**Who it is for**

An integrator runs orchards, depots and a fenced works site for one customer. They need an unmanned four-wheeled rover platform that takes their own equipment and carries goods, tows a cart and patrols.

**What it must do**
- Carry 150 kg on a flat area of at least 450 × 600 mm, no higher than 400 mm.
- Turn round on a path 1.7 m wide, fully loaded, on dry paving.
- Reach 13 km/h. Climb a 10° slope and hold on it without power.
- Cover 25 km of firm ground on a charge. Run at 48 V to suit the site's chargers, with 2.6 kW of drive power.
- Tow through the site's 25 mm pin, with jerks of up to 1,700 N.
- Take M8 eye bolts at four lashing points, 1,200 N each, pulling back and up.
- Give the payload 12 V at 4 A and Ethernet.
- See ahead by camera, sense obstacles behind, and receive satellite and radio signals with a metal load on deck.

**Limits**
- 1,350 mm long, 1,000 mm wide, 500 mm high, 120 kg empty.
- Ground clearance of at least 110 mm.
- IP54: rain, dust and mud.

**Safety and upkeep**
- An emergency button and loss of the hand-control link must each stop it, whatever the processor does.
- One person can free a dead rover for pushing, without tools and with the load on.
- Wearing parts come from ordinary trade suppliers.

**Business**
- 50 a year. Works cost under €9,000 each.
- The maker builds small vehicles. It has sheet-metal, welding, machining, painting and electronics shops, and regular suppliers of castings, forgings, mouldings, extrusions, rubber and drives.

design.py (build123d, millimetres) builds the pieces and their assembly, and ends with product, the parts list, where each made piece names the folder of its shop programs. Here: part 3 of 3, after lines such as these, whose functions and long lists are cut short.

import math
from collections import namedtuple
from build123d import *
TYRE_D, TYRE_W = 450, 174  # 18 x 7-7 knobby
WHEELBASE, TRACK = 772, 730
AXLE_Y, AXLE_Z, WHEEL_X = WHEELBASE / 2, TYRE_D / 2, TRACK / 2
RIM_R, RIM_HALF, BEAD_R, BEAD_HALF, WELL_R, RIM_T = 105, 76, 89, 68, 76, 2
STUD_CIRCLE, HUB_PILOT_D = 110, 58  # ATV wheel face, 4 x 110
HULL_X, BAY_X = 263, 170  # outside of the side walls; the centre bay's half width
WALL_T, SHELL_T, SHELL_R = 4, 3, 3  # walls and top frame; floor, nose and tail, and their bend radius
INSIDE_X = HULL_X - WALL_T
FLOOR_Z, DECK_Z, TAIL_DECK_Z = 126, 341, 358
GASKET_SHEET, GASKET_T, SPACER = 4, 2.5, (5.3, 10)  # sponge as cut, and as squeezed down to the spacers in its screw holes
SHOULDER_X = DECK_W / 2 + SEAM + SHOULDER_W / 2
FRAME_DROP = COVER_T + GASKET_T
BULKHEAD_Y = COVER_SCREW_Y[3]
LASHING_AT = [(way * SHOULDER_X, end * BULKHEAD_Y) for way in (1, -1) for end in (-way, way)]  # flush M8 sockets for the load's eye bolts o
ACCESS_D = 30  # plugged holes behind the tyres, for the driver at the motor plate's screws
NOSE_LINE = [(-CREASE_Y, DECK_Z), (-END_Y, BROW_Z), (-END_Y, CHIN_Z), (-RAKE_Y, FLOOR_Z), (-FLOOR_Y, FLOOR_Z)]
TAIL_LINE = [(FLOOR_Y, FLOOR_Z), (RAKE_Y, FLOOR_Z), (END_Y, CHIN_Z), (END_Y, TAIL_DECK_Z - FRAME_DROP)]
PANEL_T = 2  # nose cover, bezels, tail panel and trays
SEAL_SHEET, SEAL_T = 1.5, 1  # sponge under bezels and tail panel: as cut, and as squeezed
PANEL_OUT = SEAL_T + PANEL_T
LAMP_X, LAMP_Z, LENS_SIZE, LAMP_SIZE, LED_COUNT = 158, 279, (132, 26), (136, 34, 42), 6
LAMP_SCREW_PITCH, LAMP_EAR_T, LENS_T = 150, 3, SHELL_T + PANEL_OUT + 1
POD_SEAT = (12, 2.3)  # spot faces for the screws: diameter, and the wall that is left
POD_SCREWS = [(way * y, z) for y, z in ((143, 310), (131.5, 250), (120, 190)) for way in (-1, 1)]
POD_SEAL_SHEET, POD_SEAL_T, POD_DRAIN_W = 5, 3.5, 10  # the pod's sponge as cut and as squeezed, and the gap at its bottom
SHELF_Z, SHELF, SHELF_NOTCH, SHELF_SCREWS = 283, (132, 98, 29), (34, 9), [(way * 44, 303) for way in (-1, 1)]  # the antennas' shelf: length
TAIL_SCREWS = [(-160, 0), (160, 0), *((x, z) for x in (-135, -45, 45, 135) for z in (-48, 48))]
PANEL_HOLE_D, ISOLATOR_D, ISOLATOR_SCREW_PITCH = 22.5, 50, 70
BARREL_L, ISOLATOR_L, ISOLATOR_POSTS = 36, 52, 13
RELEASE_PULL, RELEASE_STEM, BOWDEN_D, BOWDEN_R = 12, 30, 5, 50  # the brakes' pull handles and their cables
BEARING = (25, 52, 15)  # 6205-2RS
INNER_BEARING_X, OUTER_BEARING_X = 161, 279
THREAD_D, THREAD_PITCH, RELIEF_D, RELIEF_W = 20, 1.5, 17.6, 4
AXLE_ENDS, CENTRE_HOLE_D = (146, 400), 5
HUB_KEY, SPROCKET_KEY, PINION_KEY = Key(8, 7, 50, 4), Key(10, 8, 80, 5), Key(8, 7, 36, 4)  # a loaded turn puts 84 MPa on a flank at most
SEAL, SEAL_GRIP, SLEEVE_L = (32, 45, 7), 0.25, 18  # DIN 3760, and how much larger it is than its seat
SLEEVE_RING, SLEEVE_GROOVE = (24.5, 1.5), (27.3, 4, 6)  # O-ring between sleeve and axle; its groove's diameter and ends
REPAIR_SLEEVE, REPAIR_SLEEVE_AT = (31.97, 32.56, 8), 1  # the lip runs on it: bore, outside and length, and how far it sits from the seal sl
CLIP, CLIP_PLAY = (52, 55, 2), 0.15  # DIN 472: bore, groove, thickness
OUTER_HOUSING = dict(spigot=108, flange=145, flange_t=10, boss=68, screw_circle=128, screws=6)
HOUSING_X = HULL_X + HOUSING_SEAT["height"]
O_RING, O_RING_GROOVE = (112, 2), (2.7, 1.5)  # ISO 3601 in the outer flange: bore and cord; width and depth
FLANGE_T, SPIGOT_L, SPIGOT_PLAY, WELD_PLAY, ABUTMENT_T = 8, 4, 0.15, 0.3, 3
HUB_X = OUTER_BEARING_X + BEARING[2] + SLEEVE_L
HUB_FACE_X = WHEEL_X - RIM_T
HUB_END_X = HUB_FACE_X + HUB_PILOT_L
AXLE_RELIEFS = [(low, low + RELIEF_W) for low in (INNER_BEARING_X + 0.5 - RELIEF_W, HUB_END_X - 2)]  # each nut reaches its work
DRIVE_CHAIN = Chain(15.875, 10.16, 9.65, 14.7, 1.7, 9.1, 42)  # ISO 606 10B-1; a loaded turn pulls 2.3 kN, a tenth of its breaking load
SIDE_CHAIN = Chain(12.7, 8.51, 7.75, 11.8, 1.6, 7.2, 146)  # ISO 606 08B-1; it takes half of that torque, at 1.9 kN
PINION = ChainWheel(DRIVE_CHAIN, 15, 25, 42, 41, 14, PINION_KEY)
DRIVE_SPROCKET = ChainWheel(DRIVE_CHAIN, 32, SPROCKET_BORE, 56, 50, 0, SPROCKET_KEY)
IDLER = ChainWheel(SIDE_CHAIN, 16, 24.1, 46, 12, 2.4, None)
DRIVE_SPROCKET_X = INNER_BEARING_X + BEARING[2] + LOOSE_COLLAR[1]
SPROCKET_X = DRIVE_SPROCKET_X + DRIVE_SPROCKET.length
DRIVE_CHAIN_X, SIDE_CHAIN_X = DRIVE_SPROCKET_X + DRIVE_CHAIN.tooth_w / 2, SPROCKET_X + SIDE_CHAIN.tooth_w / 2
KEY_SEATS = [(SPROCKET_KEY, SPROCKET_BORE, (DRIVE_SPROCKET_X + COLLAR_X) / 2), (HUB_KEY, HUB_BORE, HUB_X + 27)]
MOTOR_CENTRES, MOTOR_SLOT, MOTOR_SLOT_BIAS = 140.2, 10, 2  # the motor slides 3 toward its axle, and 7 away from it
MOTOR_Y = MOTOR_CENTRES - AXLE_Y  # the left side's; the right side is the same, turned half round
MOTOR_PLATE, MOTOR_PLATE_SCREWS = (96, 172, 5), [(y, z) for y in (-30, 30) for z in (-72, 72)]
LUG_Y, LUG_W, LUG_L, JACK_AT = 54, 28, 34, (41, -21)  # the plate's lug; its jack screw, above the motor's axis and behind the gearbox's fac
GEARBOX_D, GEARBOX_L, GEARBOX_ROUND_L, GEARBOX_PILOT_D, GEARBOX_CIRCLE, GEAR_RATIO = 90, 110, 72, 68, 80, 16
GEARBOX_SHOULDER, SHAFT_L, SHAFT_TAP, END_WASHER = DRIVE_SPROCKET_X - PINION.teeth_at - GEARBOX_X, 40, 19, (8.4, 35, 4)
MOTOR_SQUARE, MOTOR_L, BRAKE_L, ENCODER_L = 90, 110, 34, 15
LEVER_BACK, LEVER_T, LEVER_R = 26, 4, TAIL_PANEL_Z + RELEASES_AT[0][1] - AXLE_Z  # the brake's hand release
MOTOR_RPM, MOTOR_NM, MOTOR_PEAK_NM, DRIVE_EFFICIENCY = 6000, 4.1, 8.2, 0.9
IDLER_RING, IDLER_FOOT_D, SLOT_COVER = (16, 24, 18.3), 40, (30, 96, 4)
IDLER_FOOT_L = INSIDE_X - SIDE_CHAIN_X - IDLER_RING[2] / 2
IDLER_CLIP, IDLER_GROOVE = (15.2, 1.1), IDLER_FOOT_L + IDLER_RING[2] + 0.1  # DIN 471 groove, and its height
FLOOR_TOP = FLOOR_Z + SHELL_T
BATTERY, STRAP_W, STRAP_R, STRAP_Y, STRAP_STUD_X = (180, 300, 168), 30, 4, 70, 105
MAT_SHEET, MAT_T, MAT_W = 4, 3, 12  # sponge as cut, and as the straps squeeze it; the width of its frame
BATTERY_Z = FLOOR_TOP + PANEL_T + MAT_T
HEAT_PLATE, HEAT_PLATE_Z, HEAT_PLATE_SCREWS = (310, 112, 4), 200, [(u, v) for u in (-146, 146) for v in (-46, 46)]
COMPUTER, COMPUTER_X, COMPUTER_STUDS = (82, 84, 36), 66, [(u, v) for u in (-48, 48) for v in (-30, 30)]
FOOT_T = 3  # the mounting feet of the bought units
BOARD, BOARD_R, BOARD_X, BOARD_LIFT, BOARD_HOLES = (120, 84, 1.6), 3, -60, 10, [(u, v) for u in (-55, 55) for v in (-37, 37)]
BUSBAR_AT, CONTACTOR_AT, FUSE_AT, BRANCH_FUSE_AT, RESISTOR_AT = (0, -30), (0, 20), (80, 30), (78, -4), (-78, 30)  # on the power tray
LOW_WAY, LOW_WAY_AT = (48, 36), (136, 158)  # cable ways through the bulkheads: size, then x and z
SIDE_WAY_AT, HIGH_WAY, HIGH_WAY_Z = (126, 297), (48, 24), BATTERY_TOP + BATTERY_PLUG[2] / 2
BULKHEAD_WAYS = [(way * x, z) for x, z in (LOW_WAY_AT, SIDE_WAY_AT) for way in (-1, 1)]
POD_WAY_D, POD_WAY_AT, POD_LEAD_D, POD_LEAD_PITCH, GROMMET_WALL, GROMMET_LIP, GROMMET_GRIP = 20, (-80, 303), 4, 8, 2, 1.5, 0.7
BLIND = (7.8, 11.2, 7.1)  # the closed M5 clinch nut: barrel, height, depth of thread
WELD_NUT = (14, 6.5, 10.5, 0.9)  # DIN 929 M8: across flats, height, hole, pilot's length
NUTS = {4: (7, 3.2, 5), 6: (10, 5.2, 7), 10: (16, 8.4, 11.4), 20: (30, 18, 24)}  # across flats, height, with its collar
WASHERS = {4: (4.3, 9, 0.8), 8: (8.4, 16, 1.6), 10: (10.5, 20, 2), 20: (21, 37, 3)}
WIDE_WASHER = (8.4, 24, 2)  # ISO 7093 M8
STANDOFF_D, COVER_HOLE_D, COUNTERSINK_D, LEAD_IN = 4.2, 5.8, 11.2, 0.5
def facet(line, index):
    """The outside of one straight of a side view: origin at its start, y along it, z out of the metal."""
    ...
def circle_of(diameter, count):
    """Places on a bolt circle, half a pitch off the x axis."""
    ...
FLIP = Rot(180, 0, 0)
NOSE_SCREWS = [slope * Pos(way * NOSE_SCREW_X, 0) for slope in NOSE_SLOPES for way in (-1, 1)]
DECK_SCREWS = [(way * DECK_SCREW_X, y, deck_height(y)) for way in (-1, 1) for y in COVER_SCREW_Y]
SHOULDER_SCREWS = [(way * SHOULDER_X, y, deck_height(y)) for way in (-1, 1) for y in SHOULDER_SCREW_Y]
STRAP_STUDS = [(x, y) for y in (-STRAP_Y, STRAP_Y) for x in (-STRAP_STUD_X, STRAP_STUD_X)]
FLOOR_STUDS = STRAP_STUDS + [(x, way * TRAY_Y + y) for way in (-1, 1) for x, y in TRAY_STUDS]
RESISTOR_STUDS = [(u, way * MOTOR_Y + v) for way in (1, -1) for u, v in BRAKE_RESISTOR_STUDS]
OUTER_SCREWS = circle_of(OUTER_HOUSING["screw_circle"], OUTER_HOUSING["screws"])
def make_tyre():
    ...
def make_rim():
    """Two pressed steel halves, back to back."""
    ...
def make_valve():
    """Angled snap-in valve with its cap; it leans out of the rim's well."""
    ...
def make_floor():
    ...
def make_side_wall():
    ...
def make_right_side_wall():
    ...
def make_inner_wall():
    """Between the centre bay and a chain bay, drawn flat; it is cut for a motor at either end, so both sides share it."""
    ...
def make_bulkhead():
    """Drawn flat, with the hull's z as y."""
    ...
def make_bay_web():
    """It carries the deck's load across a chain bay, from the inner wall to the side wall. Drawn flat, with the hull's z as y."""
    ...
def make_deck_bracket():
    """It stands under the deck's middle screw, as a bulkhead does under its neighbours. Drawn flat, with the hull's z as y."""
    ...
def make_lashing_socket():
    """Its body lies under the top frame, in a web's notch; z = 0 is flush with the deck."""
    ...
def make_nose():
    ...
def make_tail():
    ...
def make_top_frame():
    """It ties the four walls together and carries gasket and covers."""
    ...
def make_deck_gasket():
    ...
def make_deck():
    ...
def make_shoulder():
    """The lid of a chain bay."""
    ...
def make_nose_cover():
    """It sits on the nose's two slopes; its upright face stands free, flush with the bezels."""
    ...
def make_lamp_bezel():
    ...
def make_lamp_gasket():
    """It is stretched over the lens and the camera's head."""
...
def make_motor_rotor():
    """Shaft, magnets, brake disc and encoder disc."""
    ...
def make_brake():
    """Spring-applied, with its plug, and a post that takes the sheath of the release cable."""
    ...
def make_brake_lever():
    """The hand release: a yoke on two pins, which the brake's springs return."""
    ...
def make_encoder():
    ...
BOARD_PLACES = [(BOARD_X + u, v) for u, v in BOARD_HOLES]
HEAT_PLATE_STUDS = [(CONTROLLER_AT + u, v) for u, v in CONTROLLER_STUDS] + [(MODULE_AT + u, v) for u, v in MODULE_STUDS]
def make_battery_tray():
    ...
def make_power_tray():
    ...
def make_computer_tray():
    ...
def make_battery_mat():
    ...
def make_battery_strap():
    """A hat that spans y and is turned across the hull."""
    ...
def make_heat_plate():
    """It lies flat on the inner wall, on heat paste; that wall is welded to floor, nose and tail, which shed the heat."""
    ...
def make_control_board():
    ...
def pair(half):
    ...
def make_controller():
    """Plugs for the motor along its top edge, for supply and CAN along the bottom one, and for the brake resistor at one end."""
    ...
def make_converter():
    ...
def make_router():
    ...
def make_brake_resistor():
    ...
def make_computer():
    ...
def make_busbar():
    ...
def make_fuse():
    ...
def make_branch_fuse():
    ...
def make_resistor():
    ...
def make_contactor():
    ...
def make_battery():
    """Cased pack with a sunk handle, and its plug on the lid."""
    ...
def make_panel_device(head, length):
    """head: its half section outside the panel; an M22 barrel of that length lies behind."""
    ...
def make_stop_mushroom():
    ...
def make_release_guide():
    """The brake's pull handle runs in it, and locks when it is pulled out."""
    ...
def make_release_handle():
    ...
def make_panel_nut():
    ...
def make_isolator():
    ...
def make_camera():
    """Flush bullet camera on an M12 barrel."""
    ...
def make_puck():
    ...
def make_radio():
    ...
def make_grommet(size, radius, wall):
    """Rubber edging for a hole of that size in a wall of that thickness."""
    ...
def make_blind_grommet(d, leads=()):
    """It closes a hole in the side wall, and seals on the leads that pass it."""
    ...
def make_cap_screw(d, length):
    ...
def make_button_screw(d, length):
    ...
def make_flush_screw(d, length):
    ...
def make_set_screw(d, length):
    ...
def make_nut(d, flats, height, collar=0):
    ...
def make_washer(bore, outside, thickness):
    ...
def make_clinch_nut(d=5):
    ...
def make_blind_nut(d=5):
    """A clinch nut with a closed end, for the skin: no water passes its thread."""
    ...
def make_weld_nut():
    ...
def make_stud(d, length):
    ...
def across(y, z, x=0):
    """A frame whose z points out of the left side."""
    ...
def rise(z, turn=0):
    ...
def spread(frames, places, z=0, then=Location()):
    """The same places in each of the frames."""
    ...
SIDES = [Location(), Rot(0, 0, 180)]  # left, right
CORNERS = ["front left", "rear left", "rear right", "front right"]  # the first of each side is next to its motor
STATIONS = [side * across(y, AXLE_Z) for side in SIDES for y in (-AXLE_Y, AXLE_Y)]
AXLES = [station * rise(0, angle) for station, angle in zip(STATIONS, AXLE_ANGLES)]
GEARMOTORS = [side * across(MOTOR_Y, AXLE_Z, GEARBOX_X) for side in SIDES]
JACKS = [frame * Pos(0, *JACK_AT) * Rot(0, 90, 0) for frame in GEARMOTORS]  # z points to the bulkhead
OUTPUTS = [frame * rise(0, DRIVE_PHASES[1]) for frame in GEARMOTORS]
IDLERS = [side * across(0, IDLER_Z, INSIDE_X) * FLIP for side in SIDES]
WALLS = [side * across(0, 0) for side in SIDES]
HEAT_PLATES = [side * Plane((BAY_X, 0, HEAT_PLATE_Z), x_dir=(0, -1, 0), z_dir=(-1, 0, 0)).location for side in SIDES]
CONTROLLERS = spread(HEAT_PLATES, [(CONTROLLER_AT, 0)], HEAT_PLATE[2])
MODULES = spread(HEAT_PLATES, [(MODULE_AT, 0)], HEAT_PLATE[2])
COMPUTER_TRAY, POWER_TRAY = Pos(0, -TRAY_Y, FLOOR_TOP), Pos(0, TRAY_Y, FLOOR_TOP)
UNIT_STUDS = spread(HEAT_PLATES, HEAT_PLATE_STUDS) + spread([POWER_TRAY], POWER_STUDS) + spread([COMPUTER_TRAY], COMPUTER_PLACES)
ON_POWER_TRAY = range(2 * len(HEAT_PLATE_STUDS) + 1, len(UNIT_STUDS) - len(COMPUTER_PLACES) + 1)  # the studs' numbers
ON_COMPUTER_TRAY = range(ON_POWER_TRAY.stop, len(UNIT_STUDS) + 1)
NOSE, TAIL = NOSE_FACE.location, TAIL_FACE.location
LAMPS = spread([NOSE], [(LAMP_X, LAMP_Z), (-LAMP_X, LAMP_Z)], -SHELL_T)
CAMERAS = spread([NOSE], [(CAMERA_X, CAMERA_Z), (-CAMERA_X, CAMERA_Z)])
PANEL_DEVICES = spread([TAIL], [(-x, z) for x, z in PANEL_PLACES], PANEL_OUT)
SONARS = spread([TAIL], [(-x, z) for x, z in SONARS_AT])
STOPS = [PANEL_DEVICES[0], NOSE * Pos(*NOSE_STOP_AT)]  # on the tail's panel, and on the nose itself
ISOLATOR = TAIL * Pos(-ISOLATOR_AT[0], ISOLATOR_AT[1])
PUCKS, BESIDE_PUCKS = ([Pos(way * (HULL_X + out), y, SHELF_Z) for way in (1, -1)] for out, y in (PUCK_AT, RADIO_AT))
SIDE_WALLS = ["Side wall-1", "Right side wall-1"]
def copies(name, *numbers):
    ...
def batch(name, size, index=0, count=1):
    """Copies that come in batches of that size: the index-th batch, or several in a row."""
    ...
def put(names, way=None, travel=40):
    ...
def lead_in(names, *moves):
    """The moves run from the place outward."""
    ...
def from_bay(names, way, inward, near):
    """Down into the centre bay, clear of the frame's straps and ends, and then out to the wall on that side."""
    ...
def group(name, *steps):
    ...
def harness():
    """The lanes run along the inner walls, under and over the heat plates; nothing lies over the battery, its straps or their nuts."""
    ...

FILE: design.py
def order_of_assembly():
    up, down, fore, aft = (0, 0, 1), (0, 0, -1), (0, -1, 0), (0, 1, 0)
    out = lambda way: (way, 0, 0)
    top_slope, chin, rake = facet(NOSE_LINE, 0).z_dir, facet(NOSE_LINE, 2).z_dir, facet(TAIL_LINE, 1).z_dir
    sides = list(enumerate((1, -1)))
    stations = list(enumerate((1, 1, -1, -1)))

    # Nuts, studs and bosses go into the flat sheets; then the hull is tabbed together and welded.
    steps = [put("Floor-1"), put(batch("Floor stud", 12) + batch("Resistor stud", 8), down)]
    for s, way in sides:
        fittings = [put(batch("Heat plate nut", 4, s), out(way)), put([*batch("Inner housing", 2, s), f"Deck bracket-{s + 1}"], out(-way))]
        steps += [group(f"inner wall {s + 1}", put(f"Inner wall-{s + 1}"), *fittings), put(f"@inner wall {s + 1}", up, 60)]
    steps += [put(batch("Bulkhead", 2) + batch("Bay web", 4), up, 240)]
    steps += [group("top frame", put("Top frame-1"), put(batch("Cover nut", 24) + batch("Lashing socket", 4), down)), put("@top frame", up, 60)]
    steps += [group("nose", put("Nose-1"), put(batch("Panel nut", 2), -top_slope, 20), put(batch("Panel nut", 2, 1), -chin, 20)), put("@nose", fore, 160)]
    steps += [group("tail", put("Tail-1"), put(batch("Panel nut", 2, 2, 5), fore), put("Tow eye-1", rake, 60)), put("@tail", aft, 160)]
    for s, way in sides:
        steps += [group(f"side wall {s + 1}", put(SIDE_WALLS[s]), put(batch("Pod nut", POD_NUTS, s), out(-way)), put(batch("Housing seat", 2, s), out(way))), put(f"@side wall {s + 1}", out(way))]
    # Each axle's two seats are now bored in one set-up; then the hull is powder coated, with its threads, bores and the seats of plates masked.
    steps += [put([*batch("Low grommet", 4), "High grommet-1"], fore, 20), put([*batch("Low grommet", 4, 1), "High grommet-2"], aft, 20)]
    for s, way in sides:
        steps += [put(f"Pod grommet-{s + 1}", out(-way), 20), put(f"Sealing grommet-{s + 1}", out(way), 20)]

    # Nose.
    for s, way in sides:
        n = s + 1
        steps += [group(f"lamp {n}", put([f"Lamp housing-{n}", f"Lamp lens-{n}"]), put(f"Lamp seal-{n}", fore, 20))]
        steps += [lead_in(f"@lamp {n}", (0, 9, 0), (-way * LAMP_X, 0, 0), (0, 220, 0), (0, 0, 140))]
    steps += [*(put(batch(name, count), fore) for name, count in (("Lamp gasket", 2), ("Lamp spacer", 4), ("Lamp bezel", 2), ("Lamp washer", 4), ("Lamp screw", 4))), lead_in(batch("Lamp nut", 4), (0, 240, 0), (0, 0, 120))]
    steps += [put(batch("Camera", 2), fore), lead_in(batch("Camera nut", 2), (0, 240, 0), (0, 0, 120))]
    steps += [put("Nose cover-1", fore, 140), put(batch("Panel screw", 2), top_slope), put(batch("Panel screw", 2, 1), chin)]
    steps += [put(["Stop switch-2", "Stop mushroom-2"], fore, 60), lead_in("Barrel nut-10", (0, 240, 0), (0, 0, 120))]

    # Each axle is built on the bench and pushed in from outside, a driven one through its sprocket; its inner bearing follows from the centre bay.
    for k, way in stations:
        n, inward, outward, driven = k + 1, out(-way), out(way), k % 2 == 0
        keyed, bearings = AXLES[k].x_axis.direction, [[f"Bearing outer ring-{m}", f"Bearing inner ring-{m}"] for m in (n, n + 4)]
        housing = group(f"housing {n}", put(f"Outer housing-{n}"), put(f"Lip seal-{n}", inward, 60), put(bearings[0], inward, 50), put(f"Bore circlip-{n}", inward), put(f"O-ring-{n}", inward))
        axle = [put(f"Axle-{n}"), put(f"@housing {n}", outward, 160), group(f"sleeve {n}", put(f"Seal sleeve-{n}"), put(f"Repair sleeve-{n}", inward, 20), put(f"Sleeve O-ring-{n}", inward, 20)), put(f"@sleeve {n}", outward, 130)]
        axle += [put(f"Sprocket key-{n}", keyed, 70), put(f"Sprocket-{n}", inward, 130)]
        if driven:
            steps += [lead_in(f"Drive sprocket-{k // 2 + 1}", (way * 6, 0, 0), (0, 96, 0) if way > 0 else (0, 48, 25), (0, 0, 240))]
        else:
            axle += [put(f"Sprocket spacer-{k // 2 + 1}", inward, 100)]
        steps += [group(f"axle {n}", housing, *axle), put(f"@axle {n}", outward, 140), put(batch("Housing screw", 6, k), outward)]
        steps += [from_bay(names, way, 50, STATIONS[k]) for names in (f"Axle collar-{n}", bearings[1], f"Bearing nut-{n}")]

    # Idlers, brake resistors, gearmotors and chains.
    steps += [put(batch("Brake resistor", 2), up, 260), put(batch("Resistor nut", 8), up, 260)]
    for s, way in sides:
        n, inward, outward = s + 1, out(-way), out(way)
        idler = group(f"idler {n}", put(f"Idler pin-{n}"), put([f"Idler sprocket-{n}", f"Idler bearing-{n}"], inward), put(f"Shaft circlip-{n}", inward))
        steps += [idler, lead_in(f"@idler {n}", (-way * 16, 0, 0), (0, 74, 0), (0, 0, 160)), *(put(f"{name}-{n}", outward) for name in ("Slot cover", "Idler washer", "Idler screw"))]
        plate = group(f"motor plate {n}", put(f"Motor plate-{n}"), put(batch("Motor plate nut", 4, s), inward), put(f"Motor plate nut-{8 + n}", (0, -way, 0)))
        pinion = [put(f"Pinion key-{n}", OUTPUTS[s].x_axis.direction), *(put(f"{name}-{n}", outward, 50) for name in ("Pinion", "Pinion washer", "Pinion screw"))]
        steps += [group(f"gearmotor {n}", plate, put([f"{part}-{n}" for part in GEARMOTOR_PARTS]), put(f"@motor plate {n}", outward, 90), put(batch("Gearbox screw", 4, s), outward, 60), *pinion)]
        steps += [lead_in(f"@gearmotor {n}", (-way * 59, 0, 0), (0, way * 4, 0), (0, 0, 240)), *(put(batch(name, 4, s), outward, 130) for name in ("Motor plate washer", "Motor plate screw"))]
        steps += [lead_in(f"Jack nut-{n}", (0, -way * 7, 0), (-way * 20, 0, 0), (0, 0, 120))]
        steps += [lead_in(f"{name}-{n}", (0, way * 50, 0), (0, 0, 120)) for name in ("Jack washer", "Jack screw")]
        steps += [put(f"Drive chain-{n}") | {"in_place": "threaded"}, put(f"Side chain-{n}") | {"in_place": "threaded"}]  # each closed by its joining link
        steps += [put(batch("Access plug", 4, s), outward, 20)]

    # Electrics, each set built on its own plate.
    steps += [put("Battery tray-1", up, 260), put("Battery mat-1", up, 260)]
    for s, way in sides:
        n, inward = s + 1, out(-way)
        units = [f"Motor controller-{n}", ("Converter-1", "Router-1")[s]]
        steps += [group(f"heat plate {n}", put(f"Heat plate-{n}"), put(batch("Unit stud", 6, s), out(way)), put(units, inward, 70), put(batch("Unit nut", 6, s), inward))]
        steps += [lead_in(f"@heat plate {n}", (-way * 36, 0, 0), (0, 0, 240)), from_bay(batch("Heat plate screw", 4, s), way, 26, HEAT_PLATES[s])]
    steps += [group("power tray", put("Power tray-1"), put(copies("Unit stud", *ON_POWER_TRAY), down), put(["Busbar-1", "Contactor-1", "Main fuse-1", "Converter fuse-1", "Precharge resistor-1"], up, 90), put(copies("Unit nut", *ON_POWER_TRAY), up, 80))]
    steps += [group("computer tray", put("Computer tray-1"), put(copies("Unit stud", *ON_COMPUTER_TRAY) + batch("Board standoff", 4), down), put(["Computer-1", "Control board-1"], up, 60), put(copies("Unit nut", *ON_COMPUTER_TRAY) + batch("Board screw", 4), up, 60))]
    steps += [lead_in("@power tray", (0, 0, 30), (0, 32, 0), (0, 0, 230)), put("@computer tray", up, 260), put("Battery-1", up, 260)]
    steps += [put(batch("Battery strap", 2), up, 260), put(batch("Floor nut", 12), up, 260)]
    moving = [put(["Stop switch-1", "Stop mushroom-1"], aft, 60), *(put([f"Release guide-{n}", f"Release handle-{n}"], aft, 60) for n in (1, 2))]
    devices = put(["Charge socket-1", "Payload socket-1", "Data socket-1", "Vent-1", "Isolator-1"], aft, 70)
    steps += [group("tail panel", put("Tail panel-1"), put(batch("Panel nut", 2, 7), fore), *moving, devices, put(batch("Barrel nut", 7), fore, 60), put(batch("Isolator screw", 2), aft))]
    steps += [put("Tail gasket-1", aft), put(batch("Tail spacer", 10), aft), put("@tail panel", aft, 70), put(batch("Panel screw", 2, 2, 5), aft)]
    steps += [put(batch("Sonar", 2), aft, 50), lead_in(copies("Barrel nut", 8, 9), (0, -44, 0), (0, 0, 100))]
    for s, way in sides:
        n, outward, screws = s + 1, out(way), len(POD_SCREWS)
        steps += [put(f"Antenna shelf-{n}", outward), put(batch("Shelf screw", 2, s), outward, 110), put([f"Satellite receiver-{n}", ("Radio receiver-1", "Antenna-1")[s]], up, 80)]
        steps += [group(f"pod {n}", put(f"Side pod-{n}"), put(f"Pod gasket-{n}", out(-way)), put(batch("Pod spacer", screws, s), out(-way))), put(f"@pod {n}", outward, 110), put(batch("Pod screw", screws, s), outward)]

    # Covers, hubs and wheels.
    steps += [put("Deck gasket-1", up), put(batch("Deck spacer", 24), up), put(["Deck-1", "Shoulder-1", "Shoulder-2"], up), put(batch("Cover screw", 24) + batch("Lashing plug", 4), up)]
    for k, way in stations:
        n, outward = k + 1, out(way)
        steps += [put(f"Key-{n}", AXLES[k].x_axis.direction, 80), group(f"hub {n}", put(f"Hub-{n}"), put(batch("Wheel stud", 4, k), out(-way), 80)), put(f"@hub {n}", outward, 110)]
        steps += [put(f"Hub washer-{n}", outward, 50), put(f"Hub nut-{n}", outward, 50), put([f"Rim-{n}", f"Tyre-{n}", f"Valve-{n}"], outward, 160), put(batch("Wheel nut", 4, k), outward, 100)]
    return steps


POD_NUTS = len(POD_SCREWS + SHELF_SCREWS)
GEARMOTOR_PARTS = {"Gearbox": (3200, "aluminium"), "Gearbox output": (800, "steel"), "Motor": (2300, "black paint"), "Motor rotor": (900, "steel"), "Brake": (750, "zinc steel"), "Brake lever": (30, "zinc steel"), "Encoder": (120, "black plastic")}

if __name__ == "__main__":
    inner_wall, bulkhead, shoulder = make_inner_wall(), make_bulkhead(), make_shoulder()
    button_5, blind_5, puck = make_button_screw(5, 10), make_blind_nut(), make_puck()
    spacer, cap_8 = make_washer(*SPACER, SEAL_T), make_cap_screw(8, 20)
    stud_4, nut_4 = make_stud(4, 16), make_nut(4, *NUTS[4])
    socket = make_panel_device([(15, 0), (15, 4), (13, 4), (13, 18), (0, 18)], BARREL_L)

    def each(places, piece):
        return [place * piece for place in places]

    def on_axis(frames, z):
        return [frame * rise(z) for frame in frames]

    bearings = on_axis(STATIONS, OUTER_BEARING_X) + on_axis(STATIONS, INNER_BEARING_X)
    lamp_ears = spread(LAMPS, pair(LAMP_SCREW_PITCH / 2))
    wheels = on_axis(AXLES, WHEEL_X)
    covers = [Pos(place) for place in DECK_SCREWS + SHOULDER_SCREWS]
    bulkheads = [side * Plane.XZ.offset(BULKHEAD_Y).location for side in SIDES]
    webs = [side * Pos(0, y, 0) * Plane.XZ.location for side in SIDES for y in (-BULKHEAD_Y, BULKHEAD_Y)]
    lashings = spread([rise(DECK_Z)], LASHING_AT)
    plate_screws = spread(GEARMOTORS, MOTOR_PLATE_SCREWS, MOTOR_PLATE[2] + WALL_T)
    jack_seats = on_axis(JACKS, SHELL_T / 2 - BULKHEAD_Y - MOTOR_Y)
    pinions = on_axis(OUTPUTS, GEARBOX_SHOULDER)
    idler_screws = spread(IDLERS, [(0, 0)], -WALL_T, FLIP)
    sprocket_keys, hub_keys = ([axle * Pos(bore / 2 - key.depth, 0, z) for axle in AXLES] for key, bore, z in KEY_SEATS)
    panel_nuts = spread(NOSE_SCREWS, [(0, 0)], -SHELL_T, FLIP) + spread([TAIL], TAIL_SCREWS, -SHELL_T, FLIP) + spread([ISOLATOR], pair(ISOLATOR_SCREW_PITCH / 2), SEAL_T, FLIP)
    unit_nuts = [stud * rise(FOOT_T + (HEAT_PLATE[2] if k < 2 * len(HEAT_PLATE_STUDS) else PANEL_T)) for k, stud in enumerate(UNIT_STUDS)]
    floor_nuts = [Pos(x, y, FLOOR_TOP + PANEL_T * (2 if (x, y) in STRAP_STUDS else 1)) for x, y in FLOOR_STUDS]

    assembly = Compound(children=[
        Pos(0, 0, FLOOR_Z) * make_floor(),  # Floor-1
        across(0, 0, INSIDE_X) * make_side_wall(),  # Side wall-1
        across(0, 0, -HULL_X) * make_right_side_wall(),  # Right side wall-1
        *[across(0, 0, x) * inner_wall for x in (BAY_X, -BAY_X - WALL_T)],  # Inner wall
        *each(bulkheads, bulkhead),  # Bulkhead
        *each(webs, make_bay_web()),  # Bay web
        *each([side * Plane.XZ.location for side in SIDES], make_deck_bracket()),  # Deck bracket
        *each(lashings, make_lashing_socket()),  # Lashing socket
        *each(lashings, make_set_screw(8, 8)),  # Lashing plug
        Location() * make_nose(),  # Nose-1
        Location() * make_tail(),  # Tail-1
        Location() * make_top_frame(),  # Top frame-1
        *each(spread([rise(FLOOR_Z)], FLOOR_STUDS), make_stud(6, 16)),  # Floor stud
        *each(spread([rise(FLOOR_Z)], RESISTOR_STUDS), stud_4),  # Resistor stud
        *each(spread(HEAT_PLATES, HEAT_PLATE_SCREWS, -WALL_T, FLIP), make_clinch_nut()),  # Heat plate nut
        *each(spread(WALLS, POD_SCREWS + SHELF_SCREWS, INSIDE_X, FLIP), blind_5),  # Pod nut
        *each(spread(covers, [(0, 0)], -FRAME_DROP - WALL_T, FLIP), blind_5),  # Cover nut
        *each(panel_nuts, blind_5),  # Panel nut
        Location() * make_deck_gasket(),  # Deck gasket-1
        *each(on_axis(covers, -FRAME_DROP), make_washer(*SPACER, GASKET_T)),  # Deck spacer
        Location() * make_deck(),  # Deck-1
        *[Pos(way * SHOULDER_X, 0, 0) * shoulder for way in (1, -1)],  # Shoulder
        *each(covers, make_flush_screw(5, 16)),  # Cover screw
        Location() * make_nose_cover(),  # Nose cover-1
        TAIL * rise(SEAL_T) * make_tail_panel(),  # Tail panel-1
        TAIL * make_tail_gasket(),  # Tail gasket-1
        *each(spread([TAIL], TAIL_SCREWS), spacer),  # Tail spacer
        *each(on_axis(NOSE_SCREWS, PANEL_T) + spread([TAIL], TAIL_SCREWS, PANEL_OUT), button_5),  # Panel screw
        *each([NOSE * rise(SEAL_T + PANEL_T / 2) * Rot(0, turn, 0) for turn in (0, 180)], make_lamp_bezel()),  # Lamp bezel
        *each([NOSE * rise(SEAL_SHEET / 2) * Rot(0, turn, 0) for turn in (0, 180)], make_lamp_gasket()),  # Lamp gasket
        *each(LAMPS, make_lamp_housing()),  # Lamp housing
        *each(LAMPS, make_lamp_lens()),  # Lamp lens
        *each(on_axis(LAMPS, -SEAL_T), make_lamp_seal()),  # Lamp seal
        *each(on_axis(lamp_ears, SHELL_T), spacer),  # Lamp spacer
        *each(on_axis(lamp_ears, SHELL_T + PANEL_OUT), make_washer(*WASHERS[4])),  # Lamp washer
        *each(on_axis(lamp_ears, SHELL_T + PANEL_OUT + WASHERS[4][2]), make_button_screw(4, 16)),  # Lamp screw
        *each(spread(LAMPS, pair(LAMP_SCREW_PITCH / 2), -LAMP_EAR_T, FLIP), nut_4),  # Lamp nut
        *each(CAMERAS, make_camera()),  # Camera
        *each(spread(CAMERAS, [(0, 0)], -SHELL_T, FLIP), make_nut(12, 18, 6)),  # Camera nut
        *each(on_axis(WALLS, HULL_X + POD_SEAL_T), make_side_pod()),  # Side pod
        *each(on_axis(WALLS, HULL_X + POD_SEAL_T - POD_SEAL_SHEET), make_pod_gasket()),  # Pod gasket
        *each(spread(WALLS, POD_SCREWS, HULL_X), make_washer(*SPACER, POD_SEAL_T)),  # Pod spacer
        *each(spread(WALLS, POD_SCREWS, HULL_X + POD_SEAL_T + POD_SEAT[1]), make_button_screw(5, 16)),  # Pod screw
        *each([side * Pos(HULL_X, 0, SHELF_Z) * Rot(0, 0, -90) for side in SIDES], make_antenna_shelf()),  # Antenna shelf
        *each(spread(WALLS, SHELF_SCREWS, HULL_X + PANEL_T), make_button_screw(5, 12)),  # Shelf screw
        Location() * make_tow_eye(),  # Tow eye-1
        *each(on_axis(STATIONS, HULL_X), make_housing_seat()),  # Housing seat
        *each(on_axis(STATIONS, HOUSING_X), make_outer_housing()),  # Outer housing
        *each(on_axis(STATIONS, HOUSING_X + O_RING_GROOVE[1] - O_RING[1] / 2), make_o_ring(*O_RING)),  # O-ring
        *each(on_axis(STATIONS, BAY_X), make_inner_housing()),  # Inner housing
        *each(spread(STATIONS, OUTER_SCREWS, HOUSING_X + OUTER_HOUSING["flange_t"]), make_cap_screw(6, 20)),  # Housing screw
        *each(bearings, make_ring(34.2, *BEARING[1:])),  # Bearing outer ring
        *each(bearings, make_ring(BEARING[0], 33.6, BEARING[2])),  # Bearing inner ring
        *each(on_axis(STATIONS, OUTER_BEARING_X - CLIP[2]), make_circlip(46, *CLIP[1:])),  # Bore circlip
        *each(on_axis(STATIONS, OUTER_BEARING_X + BEARING[2] + ABUTMENT_T), make_lip_seal()),  # Lip seal
        *each(AXLES, make_axle()),  # Axle

        *each(on_axis(AXLES, HUB_X - SLEEVE_L), make_seal_sleeve()),  # Seal sleeve
        *each(on_axis(AXLES, HUB_X - SLEEVE_L + REPAIR_SLEEVE_AT), make_washer(*REPAIR_SLEEVE)),  # Repair sleeve
        *each(on_axis(AXLES, HUB_X - SLEEVE_L + sum(SLEEVE_GROOVE[1:]) / 2), make_o_ring(*SLEEVE_RING)),  # Sleeve O-ring
        *each(hub_keys, make_key(HUB_KEY)),  # Key
        *each(sprocket_keys, make_key(SPROCKET_KEY)),  # Sprocket key
        *each(on_axis(AXLES, SPROCKET_X), make_sprocket()),  # Sprocket
        *each(on_axis(AXLES[::2], DRIVE_SPROCKET_X), make_drive_sprocket()),  # Drive sprocket
        *each(on_axis(AXLES[1::2], DRIVE_SPROCKET_X), make_sprocket_spacer()),  # Sprocket spacer
        *each(on_axis(AXLES, INNER_BEARING_X + BEARING[2]), make_axle_collar()),  # Axle collar
        *each(spread(AXLES, [(0, 0)], INNER_BEARING_X, FLIP), make_bearing_nut()),  # Bearing nut
        *each(on_axis(AXLES, HUB_FACE_X), make_hub()),  # Hub
        *each(spread(AXLES, circle_of(STUD_CIRCLE, 4), HUB_FACE_X - FLANGE_T), make_wheel_stud()),  # Wheel stud
        *each(on_axis(AXLES, HUB_END_X), make_washer(*WASHERS[20])),  # Hub washer
        *each(on_axis(AXLES, HUB_END_X + WASHERS[20][2]), make_nut(20, *NUTS[20])),  # Hub nut
        *each(wheels, make_rim()),  # Rim
        *each(wheels, make_tyre()),  # Tyre
        *each(wheels, make_valve()),  # Valve
        *each(spread(wheels, circle_of(STUD_CIRCLE, 4), RIM_T), make_nut(10, *NUTS[10])),  # Wheel nut
        *each([frame * rise(0, -90) for frame in GEARMOTORS], make_motor_plate()),  # Motor plate
        *each(spread(GEARMOTORS, MOTOR_PLATE_SCREWS, 0, FLIP) + spread(JACKS, [(0, 0)], LUG_Y, FLIP), make_weld_nut()),  # Motor plate nut
        *each(plate_screws, make_washer(*WIDE_WASHER)),  # Motor plate washer
        *each(on_axis(plate_screws, WIDE_WASHER[2]), cap_8),  # Motor plate screw
        *each(jack_seats, make_washer(*WASHERS[8])),  # Jack washer
        *each(on_axis(jack_seats, WASHERS[8][2]), make_cap_screw(8, 35)),  # Jack screw
        *each(spread(jack_seats, [(0, 0)], -SHELL_T, FLIP), make_nut(8, 13, 4)),  # Jack nut
        *each(spread([wall * Pos(MOTOR_Y + MOTOR_SLOT_BIAS, AXLE_Z) for wall in WALLS], MOTOR_PLATE_SCREWS, HULL_X - WALL_T / 2), make_blind_grommet(ACCESS_D)),  # Access plug
        *each(spread(GEARMOTORS, circle_of(GEARBOX_CIRCLE, 4), MOTOR_PLATE[2]), make_cap_screw(6, 16)),  # Gearbox screw
        *each(GEARMOTORS, make_gearbox()),  # Gearbox
        *each(OUTPUTS, make_gearbox_output()),  # Gearbox output
        *each(GEARMOTORS, make_motor()),  # Motor
        *each(GEARMOTORS, make_motor_rotor()),  # Motor rotor
        *each(GEARMOTORS, make_brake()),  # Brake
        *each(GEARMOTORS, make_brake_lever()),  # Brake lever
        *each(GEARMOTORS, make_encoder()),  # Encoder
        *each(spread(OUTPUTS, [(PINION.bore / 2 - PINION_KEY.depth, 0)], SHAFT_END - SHAFT_L / 2), make_key(PINION_KEY)),  # Pinion key
        *each(pinions, make_pinion()),  # Pinion
        *each(on_axis(pinions, PINION.length), make_washer(*END_WASHER)),  # Pinion washer
        *each(on_axis(pinions, PINION.length + END_WASHER[2]), cap_8),  # Pinion screw
        *each(on_axis(WALLS, DRIVE_CHAIN_X), make_chain(DRIVE_CHAIN, DRIVE_PINS)),  # Drive chain
        *each(on_axis(WALLS, SIDE_CHAIN_X), make_chain(SIDE_CHAIN, SIDE_PINS)),  # Side chain
        *each(IDLERS, make_idler_pin()),  # Idler pin
        *each(on_axis(IDLERS, IDLER_FOOT_L), make_washer(*IDLER_RING)),  # Idler bearing
        *each([idler * rise(INSIDE_X - SIDE_CHAIN_X - IDLER.length / 2, -SIDE_PHASES[2]) for idler in IDLERS], make_chain_wheel(IDLER)),  # Idler sprocket
        *each(on_axis(IDLERS, IDLER_GROOVE + 0.05), make_circlip(IDLER_CLIP[0], 19.6, 1)),  # Shaft circlip
        *each(idler_screws, make_slot_cover()),  # Slot cover
        *each(on_axis(idler_screws, SLOT_COVER[2]), make_washer(*WASHERS[10])),  # Idler washer
        *each(on_axis(idler_screws, SLOT_COVER[2] + WASHERS[10][2]), make_cap_screw(10, 25)),  # Idler screw
        *each([side * Pos(0, MOTOR_Y, FLOOR_TOP) for side in SIDES], make_brake_resistor()),  # Brake resistor
        *each(spread([rise(FLOOR_TOP + FOOT_T)], RESISTOR_STUDS), nut_4),  # Resistor nut
        Pos(0, 0, FLOOR_TOP) * make_battery_tray(),  # Battery tray-1
        Pos(0, 0, BATTERY_Z - MAT_T) * make_battery_mat(),  # Battery mat-1
        Pos(0, 0, BATTERY_Z) * make_battery(),  # Battery-1
        *each([Pos(0, y, FLOOR_TOP + PANEL_T) * Rot(0, 0, 90) for y in (-STRAP_Y, STRAP_Y)], make_battery_strap()),  # Battery strap
        *each(floor_nuts, make_nut(6, *NUTS[6])),  # Floor nut
        *each(HEAT_PLATES, make_heat_plate()),  # Heat plate
        *each(spread(HEAT_PLATES, HEAT_PLATE_SCREWS, HEAT_PLATE[2]), make_cap_screw(5, 12)),  # Heat plate screw
        *each(UNIT_STUDS, stud_4),  # Unit stud
        *each(unit_nuts, nut_4),  # Unit nut
        *each(CONTROLLERS, make_controller()),  # Motor controller
        MODULES[0] * make_converter(),  # Converter-1
        MODULES[1] * make_router(),  # Router-1
        POWER_TRAY * make_power_tray(),  # Power tray-1
        POWER_TRAY * Pos(*BUSBAR_AT, PANEL_T) * make_busbar(),  # Busbar-1
        POWER_TRAY * Pos(*CONTACTOR_AT, PANEL_T) * make_contactor(),  # Contactor-1
        POWER_TRAY * Pos(*FUSE_AT, PANEL_T) * make_fuse(),  # Main fuse-1
        POWER_TRAY * Pos(*BRANCH_FUSE_AT, PANEL_T) * make_branch_fuse(),  # Converter fuse-1
        POWER_TRAY * Pos(*RESISTOR_AT, PANEL_T) * make_resistor(),  # Precharge resistor-1
        COMPUTER_TRAY * make_computer_tray(),  # Computer tray-1
        COMPUTER_TRAY * Pos(COMPUTER_X, 0, PANEL_T) * make_computer(),  # Computer-1
        *each(spread([COMPUTER_TRAY], BOARD_PLACES), make_washer(3, STANDOFF_D, BOARD_LIFT)),  # Board standoff
        COMPUTER_TRAY * Pos(BOARD_X, 0, BOARD_LIFT) * make_control_board(),  # Control board-1
        *each(spread([COMPUTER_TRAY], BOARD_PLACES, BOARD_LIFT + BOARD[2]), make_cap_screw(3, 6)),  # Board screw
        *each(STOPS, make_panel_device([(17, 0), (17, 4), (12, 12), (0, 12)], BARREL_L)),  # Stop switch
        *each(STOPS, make_stop_mushroom()),  # Stop mushroom
        PANEL_DEVICES[1] * socket,  # Charge socket-1
        PANEL_DEVICES[2] * socket,  # Payload socket-1
        PANEL_DEVICES[3] * socket,  # Data socket-1
        PANEL_DEVICES[4] * make_panel_device([(14, 0), (14, 6), (11, 8), (0, 8)], 10),  # Vent-1
        *each(PANEL_DEVICES[5:], make_release_guide()),  # Release guide
        *each(PANEL_DEVICES[5:], make_release_handle()),  # Release handle
        *each(SONARS, make_panel_device([(14, 0), (14, 3), (9, 5), (0, 5)], BARREL_L)),  # Sonar
        *each(spread(PANEL_DEVICES, [(0, 0)], -PANEL_T, FLIP) + spread(SONARS + STOPS[1:], [(0, 0)], -SHELL_T, FLIP), make_panel_nut()),  # Barrel nut
        ISOLATOR * rise(PANEL_OUT) * make_isolator(),  # Isolator-1
        *each(spread([ISOLATOR], pair(ISOLATOR_SCREW_PITCH / 2), PANEL_OUT + 4), button_5),  # Isolator screw
        *each(PUCKS, puck),  # Satellite receiver
        BESIDE_PUCKS[0] * make_radio(),  # Radio receiver-1
        BESIDE_PUCKS[1] * puck,  # Antenna-1
        *each(spread(bulkheads, BULKHEAD_WAYS), make_grommet(LOW_WAY, 8, SHELL_T)),  # Low grommet
        *each(spread(bulkheads, [(0, HIGH_WAY_Z)]), make_grommet(HIGH_WAY, 8, SHELL_T)),  # High grommet
        *each([across(*POD_WAY_AT, way * (BAY_X + WALL_T / 2)) for way in (1, -1)], make_grommet((POD_WAY_D, POD_WAY_D), POD_WAY_D / 2, WALL_T)),  # Pod grommet
        *each([wall * Pos(way * POD_WAY_AT[0], POD_WAY_AT[1], HULL_X - WALL_T / 2) for wall, way in zip(WALLS, (1, -1))], make_blind_grommet(POD_WAY_D, pair(POD_LEAD_PITCH / 2))),  # Sealing grommet
    ])

    GREY, YELLOW, STEEL, SHEET_ALU, HARD_ALU = "#3a434d paint", "#f2bd18 paint", "mild steel S235", "aluminium 5052-H32", "aluminium 6061-T6"
    WHEEL = "ATV wheel 18x7-7, knobby tubeless tyre on a 4x110 steel rim with valve, rated 140 kg"
    GEARMOTOR = "brushless servo motor 48 V 1.3 kW, 4.1 N m to 3000 rpm, 6000 rpm top, with two-stage planetary gearbox 16:1 (120 N m, 190 peak, 5 kN radial), spring brake 4.5 N m with hand release, and encoder"
    IDLER_UNIT = f"idler sprocket ISO 606 08B-1, {IDLER.teeth} teeth, on a sealed ball bearing, bore 16"
    RELEASE = "locking pull handle M22 for a Bowden cable, 12 mm stroke, with NC contact 3 A, IP65"
    LAMP = "LED lamp bar 12 V 12 W IP67"
    STOP = "emergency stop button 22 mm, latching, two NC contacts 3 A, IP65"
    CHAIN_RATIO = DRIVE_SPROCKET.teeth / PINION.teeth
    RATIO = GEAR_RATIO * CHAIN_RATIO

    def made(material, finish, *names):
        return {name: {"folder": name.lower().replace(" ", "_"), "material": material, "finish": finish} for name in names}

    def stock(size, *names, **more):
        return {name: {"bought": size, **more} for name in names}

    def unit(name, finish, grams, **more):
        return {"bought": name, "finish": finish, "grams": grams, **more}

    def thread(male, d, pitch, start, end, places=((0, 0),)):
        return [{"male": male, "d": d, "pitch": pitch, "from": [*place, start], "to": [*place, end]} for place in places]

    barrel = thread(True, 22, 1.5, 0, -10)
    pieces = {
        **made(SHEET_ALU, GREY, "Floor", "Side wall", "Right side wall", "Inner wall", "Bulkhead", "Bay web", "Deck bracket", "Nose", "Tail", "Top frame", "Tow eye"),
        **made(HARD_ALU, GREY, "Housing seat", "Inner housing", "Lashing socket"),
        **made(STEEL, "zinc steel", "Motor plate"),
        **made(SHEET_ALU, YELLOW, "Nose cover", "Tail panel"),
        **made(HARD_ALU, YELLOW, "Deck"),
        **made(HARD_ALU, GREY, "Shoulder"),
        **made(SHEET_ALU, "#262b31 paint", "Lamp bezel"),
        **made(SHEET_ALU, "aluminium", "Battery tray", "Battery strap", "Heat plate", "Power tray", "Computer tray", "Antenna shelf", "Slot cover"),
        **made("foam", "black rubber", "Deck gasket", "Lamp gasket", "Lamp seal", "Pod gasket", "Tail gasket", "Battery mat"),  # closed-cell EPDM sponge
        **made("ABS", "#3a434d plastic", "Side pod"),
        **made(HARD_ALU, "aluminium", "Outer housing", "Sprocket spacer"),
        **made("alloy steel 42CrMo4", "zinc steel", "Axle"),
        **made("steel C45", "blackened steel", "Sprocket", "Drive sprocket", "Pinion", "Axle collar"),
        **made("steel C45", "zinc steel", "Hub"),
        **made("stainless steel 303", "stainless steel", "Seal sleeve", "Idler pin"),
        **made("FR4", "green plastic", "Control board"),
        **stock("CLINCH M5", "Heat plate nut"),
        **stock("blind self-clinching nut M5, hardened", "Pod nut", "Cover nut", "Panel nut", material="bolt steel 23MnB4", finish="zinc steel", threads=thread(False, 5, 0.8, -0.9, BLIND[2])),
        **stock("weld nut DIN 929 M8", "Motor plate nut", material=STEEL, finish="zinc steel", threads=thread(False, 8, 1.25, -WELD_NUT[3], WELD_NUT[1])),
        **stock("ISO7089 M5", "Lamp spacer", "Tail spacer"), **stock("NYLON M4", "Lamp washer", finish="black plastic"),
        **stock("spacer ring 5.3x10x2.5", "Deck spacer", material=HARD_ALU, finish="aluminium"),
        **stock("spacer ring 5.3x10x3.5", "Pod spacer", material=HARD_ALU, finish="aluminium"),
        **stock("STUD M6x16", "Floor stud"), **stock("ISO7040 M6", "Floor nut"),
        **stock("STUD M4x16", "Unit stud", "Resistor stud"), **stock("ISO10511 M4", "Unit nut", "Lamp nut", "Resistor nut"),
        **stock("STANDOFF M3x10", "Board standoff"), **stock("ISO4762 M3x6", "Board screw"),
        **stock("ISO10642 M5x16", "Cover screw", finish="stainless steel"), **stock("ISO4026 M8x8", "Lashing plug", finish="stainless steel"), **stock("ISO7380 M4x16", "Lamp screw"),
        **stock("ISO7380 M5x10", "Panel screw", "Isolator screw", finish="stainless steel"),
        **stock("ISO7380 M5x12", "Shelf screw", finish="stainless steel"), **stock("ISO7380 M5x16", "Pod screw", finish="stainless steel"),  # the pod's: nylon patch, 0.5 N m
        **stock("ISO4762 M6x20", "Housing screw", finish="zinc steel"), **stock("ISO4762 M6x16", "Gearbox screw", finish="zinc steel"),
        **stock("ISO4762 M5x12", "Heat plate screw"), **stock("ISO4035 M12x1", "Camera nut"),
        **stock("ISO7040 M10", "Wheel nut"),
        **stock("ISO4762 M10x25", "Idler screw", finish="zinc steel"), **stock("ISO7089 M10", "Idler washer"),  # 8.8, 40 N m
        **stock("ISO4762 M8x20", "Motor plate screw", "Pinion screw", finish="zinc steel"),  # 8.8, 22 N m
        **stock("ISO4762 M8x35", "Jack screw", finish="zinc steel"), **stock("ISO7089 M8", "Jack washer"), **stock("ISO4035 M8", "Jack nut"),  # set by hand; then its nut locks it to the bulkhead
        **stock("wide washer ISO 7093 M8", "Motor plate washer", material=STEEL, finish="zinc steel"),
        **stock("shaft end washer 8.4x35x4", "Pinion washer", material="steel C45", finish="blackened steel"),
        **stock("ISO10511 M20x1.5", "Hub nut"), **stock("ISO7089 M20", "Hub washer"),  # 80 N m
        **stock("BEARING 6205", "Bearing outer ring", "Bearing inner ring"),
        **stock("parallel key DIN 6885 A 8x7x50", "Key", material="steel C45", finish="steel"),
        **stock("parallel key DIN 6885 A 10x8x80", "Sprocket key", material="steel C45", finish="steel"),
        **stock("parallel key DIN 6885 A 8x7x36", "Pinion key", material="steel C45", finish="steel"),
        **stock("circlip DIN 472 52x2", "Bore circlip", material="spring steel", finish="blackened steel", flexible=True),
        **stock("circlip DIN 471 16x1", "Shaft circlip", material="spring steel", finish="blackened steel", flexible=True),
        **stock("radial shaft seal DIN 3760 32x45x7 NBR", "Lip seal", material="rubber NBR", finish="black rubber"),
        **stock("O-ring ISO 3601 112x2 NBR", "O-ring", material="rubber NBR", finish="black rubber"),
        **stock("O-ring ISO 3601 24.5x1.5 NBR", "Sleeve O-ring", material="rubber NBR", finish="black rubber"),
        **stock("rubber grommet 48x36", "Low grommet", material="rubber EPDM", finish="black rubber"),
        **stock("rubber grommet 48x24", "High grommet", material="rubber EPDM", finish="black rubber"),
        **stock("rubber grommet 20", "Pod grommet", material="rubber EPDM", finish="black rubber"),
        **stock("sealing grommet 20 for two 4 mm leads", "Sealing grommet", material="rubber EPDM", finish="black rubber"),
        **stock("blind grommet 30", "Access plug", material="rubber EPDM", finish="black rubber"),
        "Bearing nut": unit("self-locking slotted bearing nut M20x1.5", "zinc steel", 32, material="steel C45", threads=thread(False, THREAD_D, THREAD_PITCH, 0, 9.6)),
        "Repair sleeve": unit("seal repair sleeve for a 32 mm shaft, 0.3 mm wall, 8 mm wide", "stainless steel", 2),
        "Wheel stud": unit("knurled wheel stud M10x28", "zinc steel", 24, material="bolt steel 23MnB4", threads=thread(True, 10, 1.5, FLANGE_T, 28)),
        "Barrel nut": unit("panel nut M22x1.5", "nickel", 5, material="brass C360", threads=thread(False, 22, 1.5, 0, 4)),
        "Tyre": unit(WHEEL, "#26282b rubber", 3000, material="rubber NR"),
        "Rim": unit(WHEEL, "#d5d9dd paint", 1800, material="steel DC01"),
        "Valve": unit(WHEEL, "black rubber", 10, material="rubber EPDM"),
        **{name: unit(GEARMOTOR, finish, grams) for name, (grams, finish) in GEARMOTOR_PARTS.items()},
        "Gearbox": unit(GEARMOTOR, "aluminium", GEARMOTOR_PARTS["Gearbox"][0], threads=thread(False, 6, 1, 0, -15, circle_of(GEARBOX_CIRCLE, 4))),
        "Gearbox output": unit(GEARMOTOR, "steel", GEARMOTOR_PARTS["Gearbox output"][0], threads=thread(False, 8, 1.25, SHAFT_END, SHAFT_END - SHAFT_TAP)),
        "Drive chain": unit(f"roller chain ISO 606 10B-1, {DRIVE_CHAIN.links} links, greased", "steel", 620, material="steel C45"),
        "Side chain": unit(f"roller chain ISO 606 08B-1, {SIDE_CHAIN.links} links, greased", "steel", 1280, material="steel C45"),
        "Idler sprocket": unit(IDLER_UNIT, "zinc steel", 160, material="steel C45"),
        "Idler bearing": unit(IDLER_UNIT, "steel", 40, material="bearing steel 100Cr6"),
        "Lamp housing": unit(LAMP, "black paint", 260),
        "Lamp lens": unit(LAMP, "#fbfff0 plastic", 20, material="PC"),
        "Camera": unit("USB bullet camera 5 V 1 W, M12 barrel, IP67", "black plastic", 15, threads=thread(True, 12, 1, 0, -14)),
        "Battery": unit("lithium-ion battery pack 48 V 37 Ah, 80 A out and 40 A back, with protection board (BMS), thermistor and charge port", "#2a5fa8 plastic", 12000),
        "Motor controller": unit("brushless servo controller 48 V, 50 A, 100 A peak, 100 V bridge, CAN, 12 V logic supply, with brake output and brake chopper", "black paint", 620),
        "Brake resistor": unit("brake resistor 2.7 ohm 300 W in an aluminium case, with NC thermal switch 120 C 3 A", "aluminium", 400),
        "Converter": unit("DC-DC converter 48 V to 12 V 150 W, fused outputs", "aluminium", 300),
        "Router": unit("LTE router 12 V 4 W, powered over Ethernet", "grey paint", 180),
        "Computer": unit("fanless computer 12 V 15 W", "black paint", 450),
        "Busbar": unit("minus busbar 150 A, four M6 studs", "black plastic", 90),
        "Contactor": unit("contactor 48 V 100 A, coil 12 V 4 W", "#d8d2c0 plastic", 280),
        "Main fuse": unit("bolt-down fuse 80 A 58 V in its holder", "red plastic", 60),
        "Converter fuse": unit("blade fuse 7.5 A 58 V in its holder", "black plastic", 20),
        "Precharge resistor": unit("resistor 470 ohm 10 W in an aluminium case", "#c8a040 paint", 15),
        # Each panel device comes with a flat seal under its flange, which is drawn as part of it
        "Isolator": unit("battery isolator switch 48 V 100 A, IP67", "red plastic", 170),
        "Stop switch": unit(STOP, "yellow plastic", 45, threads=barrel),
        "Stop mushroom": unit(STOP, "red plastic", 12),
        "Charge socket": unit("charge socket 58 V 25 A with cap, M22, IP67", "black plastic", 40, threads=barrel),
        "Payload socket": unit("payload socket 12 V 5 A with cap, M22, IP67", "black plastic", 40, threads=barrel),
        "Data socket": unit("Ethernet socket RJ45 with cap, M22, IP67", "black plastic", 30, threads=barrel),
        "Release guide": unit(RELEASE, "stainless steel", 70, threads=barrel),
        "Release handle": unit(RELEASE, "red plastic", 30),
        "Vent": unit("membrane vent M22, IP67", "grey plastic", 8, threads=barrel),
        "Sonar": unit("ultrasonic range sensor 12 V 0.3 W, M22, IP67", "black plastic", 30, threads=barrel),
        "Satellite receiver": unit("USB GNSS receiver with antenna 5 V 0.5 W, self-adhesive", "black plastic", 45, material="ABS"),
        "Antenna": unit("LTE puck antenna, self-adhesive", "black plastic", 35, material="ABS"),
        "Radio receiver": unit("hand-control receiver 12 V 1 W with fail-safe radio-stop relay 2 A, self-adhesive", "grey plastic", 25, material="ABS"),
    }
    pieces["Axle"]["threads"] = thread(True, THREAD_D, THREAD_PITCH, AXLE_ENDS[0], AXLE_RELIEFS[0][0]) + thread(True, THREAD_D, THREAD_PITCH, AXLE_RELIEFS[1][1], AXLE_ENDS[1])

    bodies, joints, couples, drives, joins = {"hull": ["Floor-1"]}, [], [], [], []

    def hinge(body, frame, members, **more):
        bodies[body] = members
        joints.append({"name": body, "type": "hinge", "on": "hull", "moves": body, "at": list(frame.position), "axis": [1, 0, 0]} | more)

    def join(how, names, *others):
        joins.extend([name, other, how] for name in names for other in others)

    for k, corner in enumerate(CORNERS):
        n = k + 1
        turning = [f"{name}-{n}" for name in ("Axle", "Axle collar", "Sprocket", "Sprocket key", "Seal sleeve", "Repair sleeve", "Sleeve O-ring", "Bearing nut", "Key", "Hub", "Hub washer", "Hub nut", "Rim", "Tyre", "Valve")]
        turning += copies("Bearing inner ring", n, n + 4) + copies(("Drive sprocket", "Sprocket spacer")[k % 2], k // 2 + 1)
        hinge(f"{corner} wheel", STATIONS[k] * rise(WHEEL_X), turning + batch("Wheel stud", 4, k) + batch("Wheel nut", 4, k))
        join("press", copies("Bearing inner ring", n, n + 4), f"Axle-{n}")
        join("press", [f"Valve-{n}", f"Tyre-{n}"], f"Rim-{n}")
        join("press", [f"Lip seal-{n}"], f"Outer housing-{n}")
        join("press", [f"Repair sleeve-{n}"], f"Seal sleeve-{n}")
        join("press", batch("Wheel stud", 4, k), f"Hub-{n}")
    for s, side in enumerate(("left", "right")):
        n, near, far = s + 1, f"{CORNERS[2 * s]} wheel", f"{CORNERS[2 * s + 1]} wheel"
        lever, swing = GEARMOTORS[s] * LEVER_PIVOT, math.degrees(RELEASE_PULL / LEVER_R)
        hinge(f"{side} pinion", GEARMOTORS[s], [f"{name}-{n}" for name in ("Gearbox output", "Pinion", "Pinion key", "Pinion washer", "Pinion screw")])
        hinge(f"{side} rotor", GEARMOTORS[s] * rise(-GEARBOX_L - MOTOR_L / 2), [f"Motor rotor-{n}"])
        hinge(f"{side} idler", IDLERS[s] * rise(INSIDE_X - SIDE_CHAIN_X), [f"Idler sprocket-{n}"])
        hinge(f"{side} brake lever", lever, [f"Brake lever-{n}"], axis=list(lever.x_axis.direction), range=[0, swing])
        hinge(f"{side} release", PANEL_DEVICES[5 + s], [f"Release handle-{n}"], type="slide", axis=[0, 1, 0], range=[0, RELEASE_PULL], holds_by=[f"Release guide-{n}", f"Release handle-{n}"])
        couples += [
            {"follows": far, "drive": near, "between": [f"Sprocket-{2 * n}", f"Sprocket-{2 * n - 1}"], "belt": f"Side chain-{n}"},
            {"follows": f"{side} pinion", "drive": near, "ratio": CHAIN_RATIO, "between": [f"Pinion-{n}", f"Drive sprocket-{n}"], "belt": f"Drive chain-{n}"},
            {"follows": f"{side} idler", "drive": near, "between": [f"Idler sprocket-{n}", f"Sprocket-{2 * n - 1}"], "belt": f"Side chain-{n}", "crossed": True},  # it turns the other way by running on the chain's back
            {"follows": f"{side} rotor", "drive": f"{side} pinion", "ratio": GEAR_RATIO, "between": [f"Motor rotor-{n}", f"Gearbox output-{n}"], "unit": True},
            {"follows": f"{side} brake lever", "drive": f"{side} release", "ratio": swing / RELEASE_PULL, "cable": True},
        ]
        drives.append({"joint": near, "by": [f"Motor-{n}", f"Motor rotor-{n}"], "rated": int(MOTOR_NM * RATIO * DRIVE_EFFICIENCY), "peak": int(MOTOR_PEAK_NM * RATIO * DRIVE_EFFICIENCY), "speed": int(6 * MOTOR_RPM / RATIO), "brake": True})
        join("weld", ["Floor-1", "Nose-1", "Tail-1", "Top frame-1"], SIDE_WALLS[s], f"Inner wall-{n}")  # MIG, stitched inside and sealed outside
        join("glue", [f"Lamp lens-{n}"], f"Lamp housing-{n}")
        join("glue", [f"Lamp seal-{n}"], f"Lamp housing-{n}")  # self-adhesive
        join("weld", batch("Bay web", 2, s), "Floor-1", "Top frame-1", f"Inner wall-{n}", SIDE_WALLS[s])
        join("weld", [f"Bulkhead-{n}"], "Floor-1", "Top frame-1", "Inner wall-1", "Inner wall-2")
        join("weld", [f"Deck bracket-{n}"], f"Inner wall-{n}", "Top frame-1")
        join("weld", batch("Housing seat", 2, s), SIDE_WALLS[s])
        join("weld", batch("Inner housing", 2, s), f"Inner wall-{n}")
        join("press", [*batch("Pod nut", POD_NUTS, s), *batch("Access plug", 4, s), f"Sealing grommet-{n}"], SIDE_WALLS[s])
        join("press", batch("Heat plate nut", 4, s), f"Inner wall-{n}")
        join("weld", [*batch("Motor plate nut", 4, s), f"Motor plate nut-{8 + n}"], f"Motor plate-{n}")
        join("press", batch("Unit stud", 6, s), f"Heat plate-{n}")
        join("glue", [f"Satellite receiver-{n}", ("Radio receiver-1", "Antenna-1")[s]], f"Antenna shelf-{n}")  # their own adhesive pads
        join("glue", [f"Pod gasket-{n}"], f"Side pod-{n}")  # self-adhesive
    for n in range(1, 5):
        join("weld", [f"Lashing socket-{n}"], "Top frame-1", f"Bay web-{n}")
    join("weld", ["Nose-1", "Tail-1"], "Floor-1", "Top frame-1")  # sealed all along, as are the floor's tab slots
    join("weld", ["Tow eye-1"], "Tail-1")
    # Clinch nuts, studs and standoffs are keyed by the sheet that flows under their heads, not held by a fit
    join("press", batch("Floor stud", 12) + batch("Resistor stud", 8), "Floor-1")
    join("press", batch("Cover nut", 24), "Top frame-1")
    join("press", batch("Panel nut", 4), "Nose-1")
    join("press", batch("Panel nut", 2, 2, 5), "Tail-1")
    join("press", batch("Panel nut", 2, 7), "Tail panel-1")
    join("press", copies("Unit stud", *ON_POWER_TRAY), "Power tray-1")
    join("press", copies("Unit stud", *ON_COMPUTER_TRAY) + batch("Board standoff", 4), "Computer tray-1")
    join("glue", ["Battery mat-1"], "Battery tray-1")

    product = {
        "name": "Four-wheel skid-steer rover platform, 150 kg payload",
        "yearly": 50,
        "pieces": pieces,
        "bodies": bodies,
        "joins": joins,
        "joints": joints,
        "couples": couples,
        "drives": drives,
        "rolls": {"along": [0, -1, 0], "wheels": [[f"{corner} wheel", f"Tyre-{k + 1}"] for k, corner in enumerate(CORNERS)]},
        "tools": [{"on": "Deck-1", "at": [0, 0, DECK_Z], "payload_kg": 150}],
        "carries": [{"on": ["Deck-1"], "newtons": 1500}],
        # 48 V rail: battery (37 Ah, 80 A) > 80 A fuse > isolator > contactor with precharge resistor > both controllers
        #   (each draws 31 A at full power, and is held to 36 A; all in 10 mm2); the minus returns by the busbar.
        #   The charge socket (20 A) goes to the battery's own charge port.
        # Each controller: its motor's phases (three orange cores of 10 mm2; 31 A rated, held to 62 A), its brake (black, 24 V 0.8 A),
        #   its encoder and Hall sensors (green), its brake resistor (grey, 2 x 2.5 mm2); CAN and its logic's 12 V (blue) from the board.
        # Braking charges the battery. When that is full, cold or cut off, each chopper holds the rail at 56 V and burns up to 1.16 kW;
        #   a stop from top speed gives 1.1 kJ a side, and on a long descent the speed is held to what 300 W a side can brake.
        # 12 V rail: 7.5 A fuse ahead of the contactor > converter (12.5 A) > payload socket (5 A) and control board (4.4 A, 6.3 A fuse) > lamps (1 A each),
        #   computer (1.7 A, with the router over Ethernet), sonars, radio receiver (0.1 A), the controllers' logic (0.15 A each) and the contactor's coil (0.35 A).
        # 5 V: the board's regulator (0.1 A) > its logic; the computer's USB > cameras and satellite receivers. The data socket goes to the router.
        # Stop loop (0.65 A): one contact of each button (yellow cables; the board's tracks join the nose button in, as they do the radio's relay), the contacts of both brake releases and the thermal switches of both brake resistors
        #   (single yellow wires, 0.75 mm2), and the radio receiver's relay, which opens on the hand control's stop or when the link is lost,
        #   lie in series and feed the coil and the controllers' logic. Each drops the contactor and closes the spring brakes, whatever the processor does.
        # Each handle on the tail opens its side's brake by a Bowden cable (dark grey), so that the dead rover can be pushed or towed; while one is pulled, it cannot drive.
        # Heat: about 200 W are lost in use; walls and floor spread them to 1.9 m2 of aluminium skin, which runs some 10 K over the air.
        # Ring lugs, the plugs on the leads and a tie every 150 mm belong to the harness, and are not drawn
        "cables": harness(),
        # Screws that have no nylon-insert nut go in with medium threadlocker, except the pods' screws: it would crack the ABS, so they have a nylon patch.
        "order": order_of_assembly(),
        "show": [{"light": True, "seconds": 0.6}, {"move": {"roll": 1100}, "seconds": 2.6}, {"move": {"roll": -300}, "seconds": 2.4}, {"move": {"roll": 0}, "seconds": 1}],
        "spec": {"size": [TRACK + TYRE_W, WHEELBASE + TYRE_D, TYRE_D], "grams": 100000, "volts": 48, "watts": 2600, "ip": 54,
                 "loads": [{"joint": "front left wheel", "newton_metres": drives[0]["peak"]}, {"on": "Tow eye-1", "newtons": 1700, "way": [0, 1, 0]},
                           {"on": "Lashing socket-1", "newtons": 1200, "way": [0, 1, 1]}]},
    }
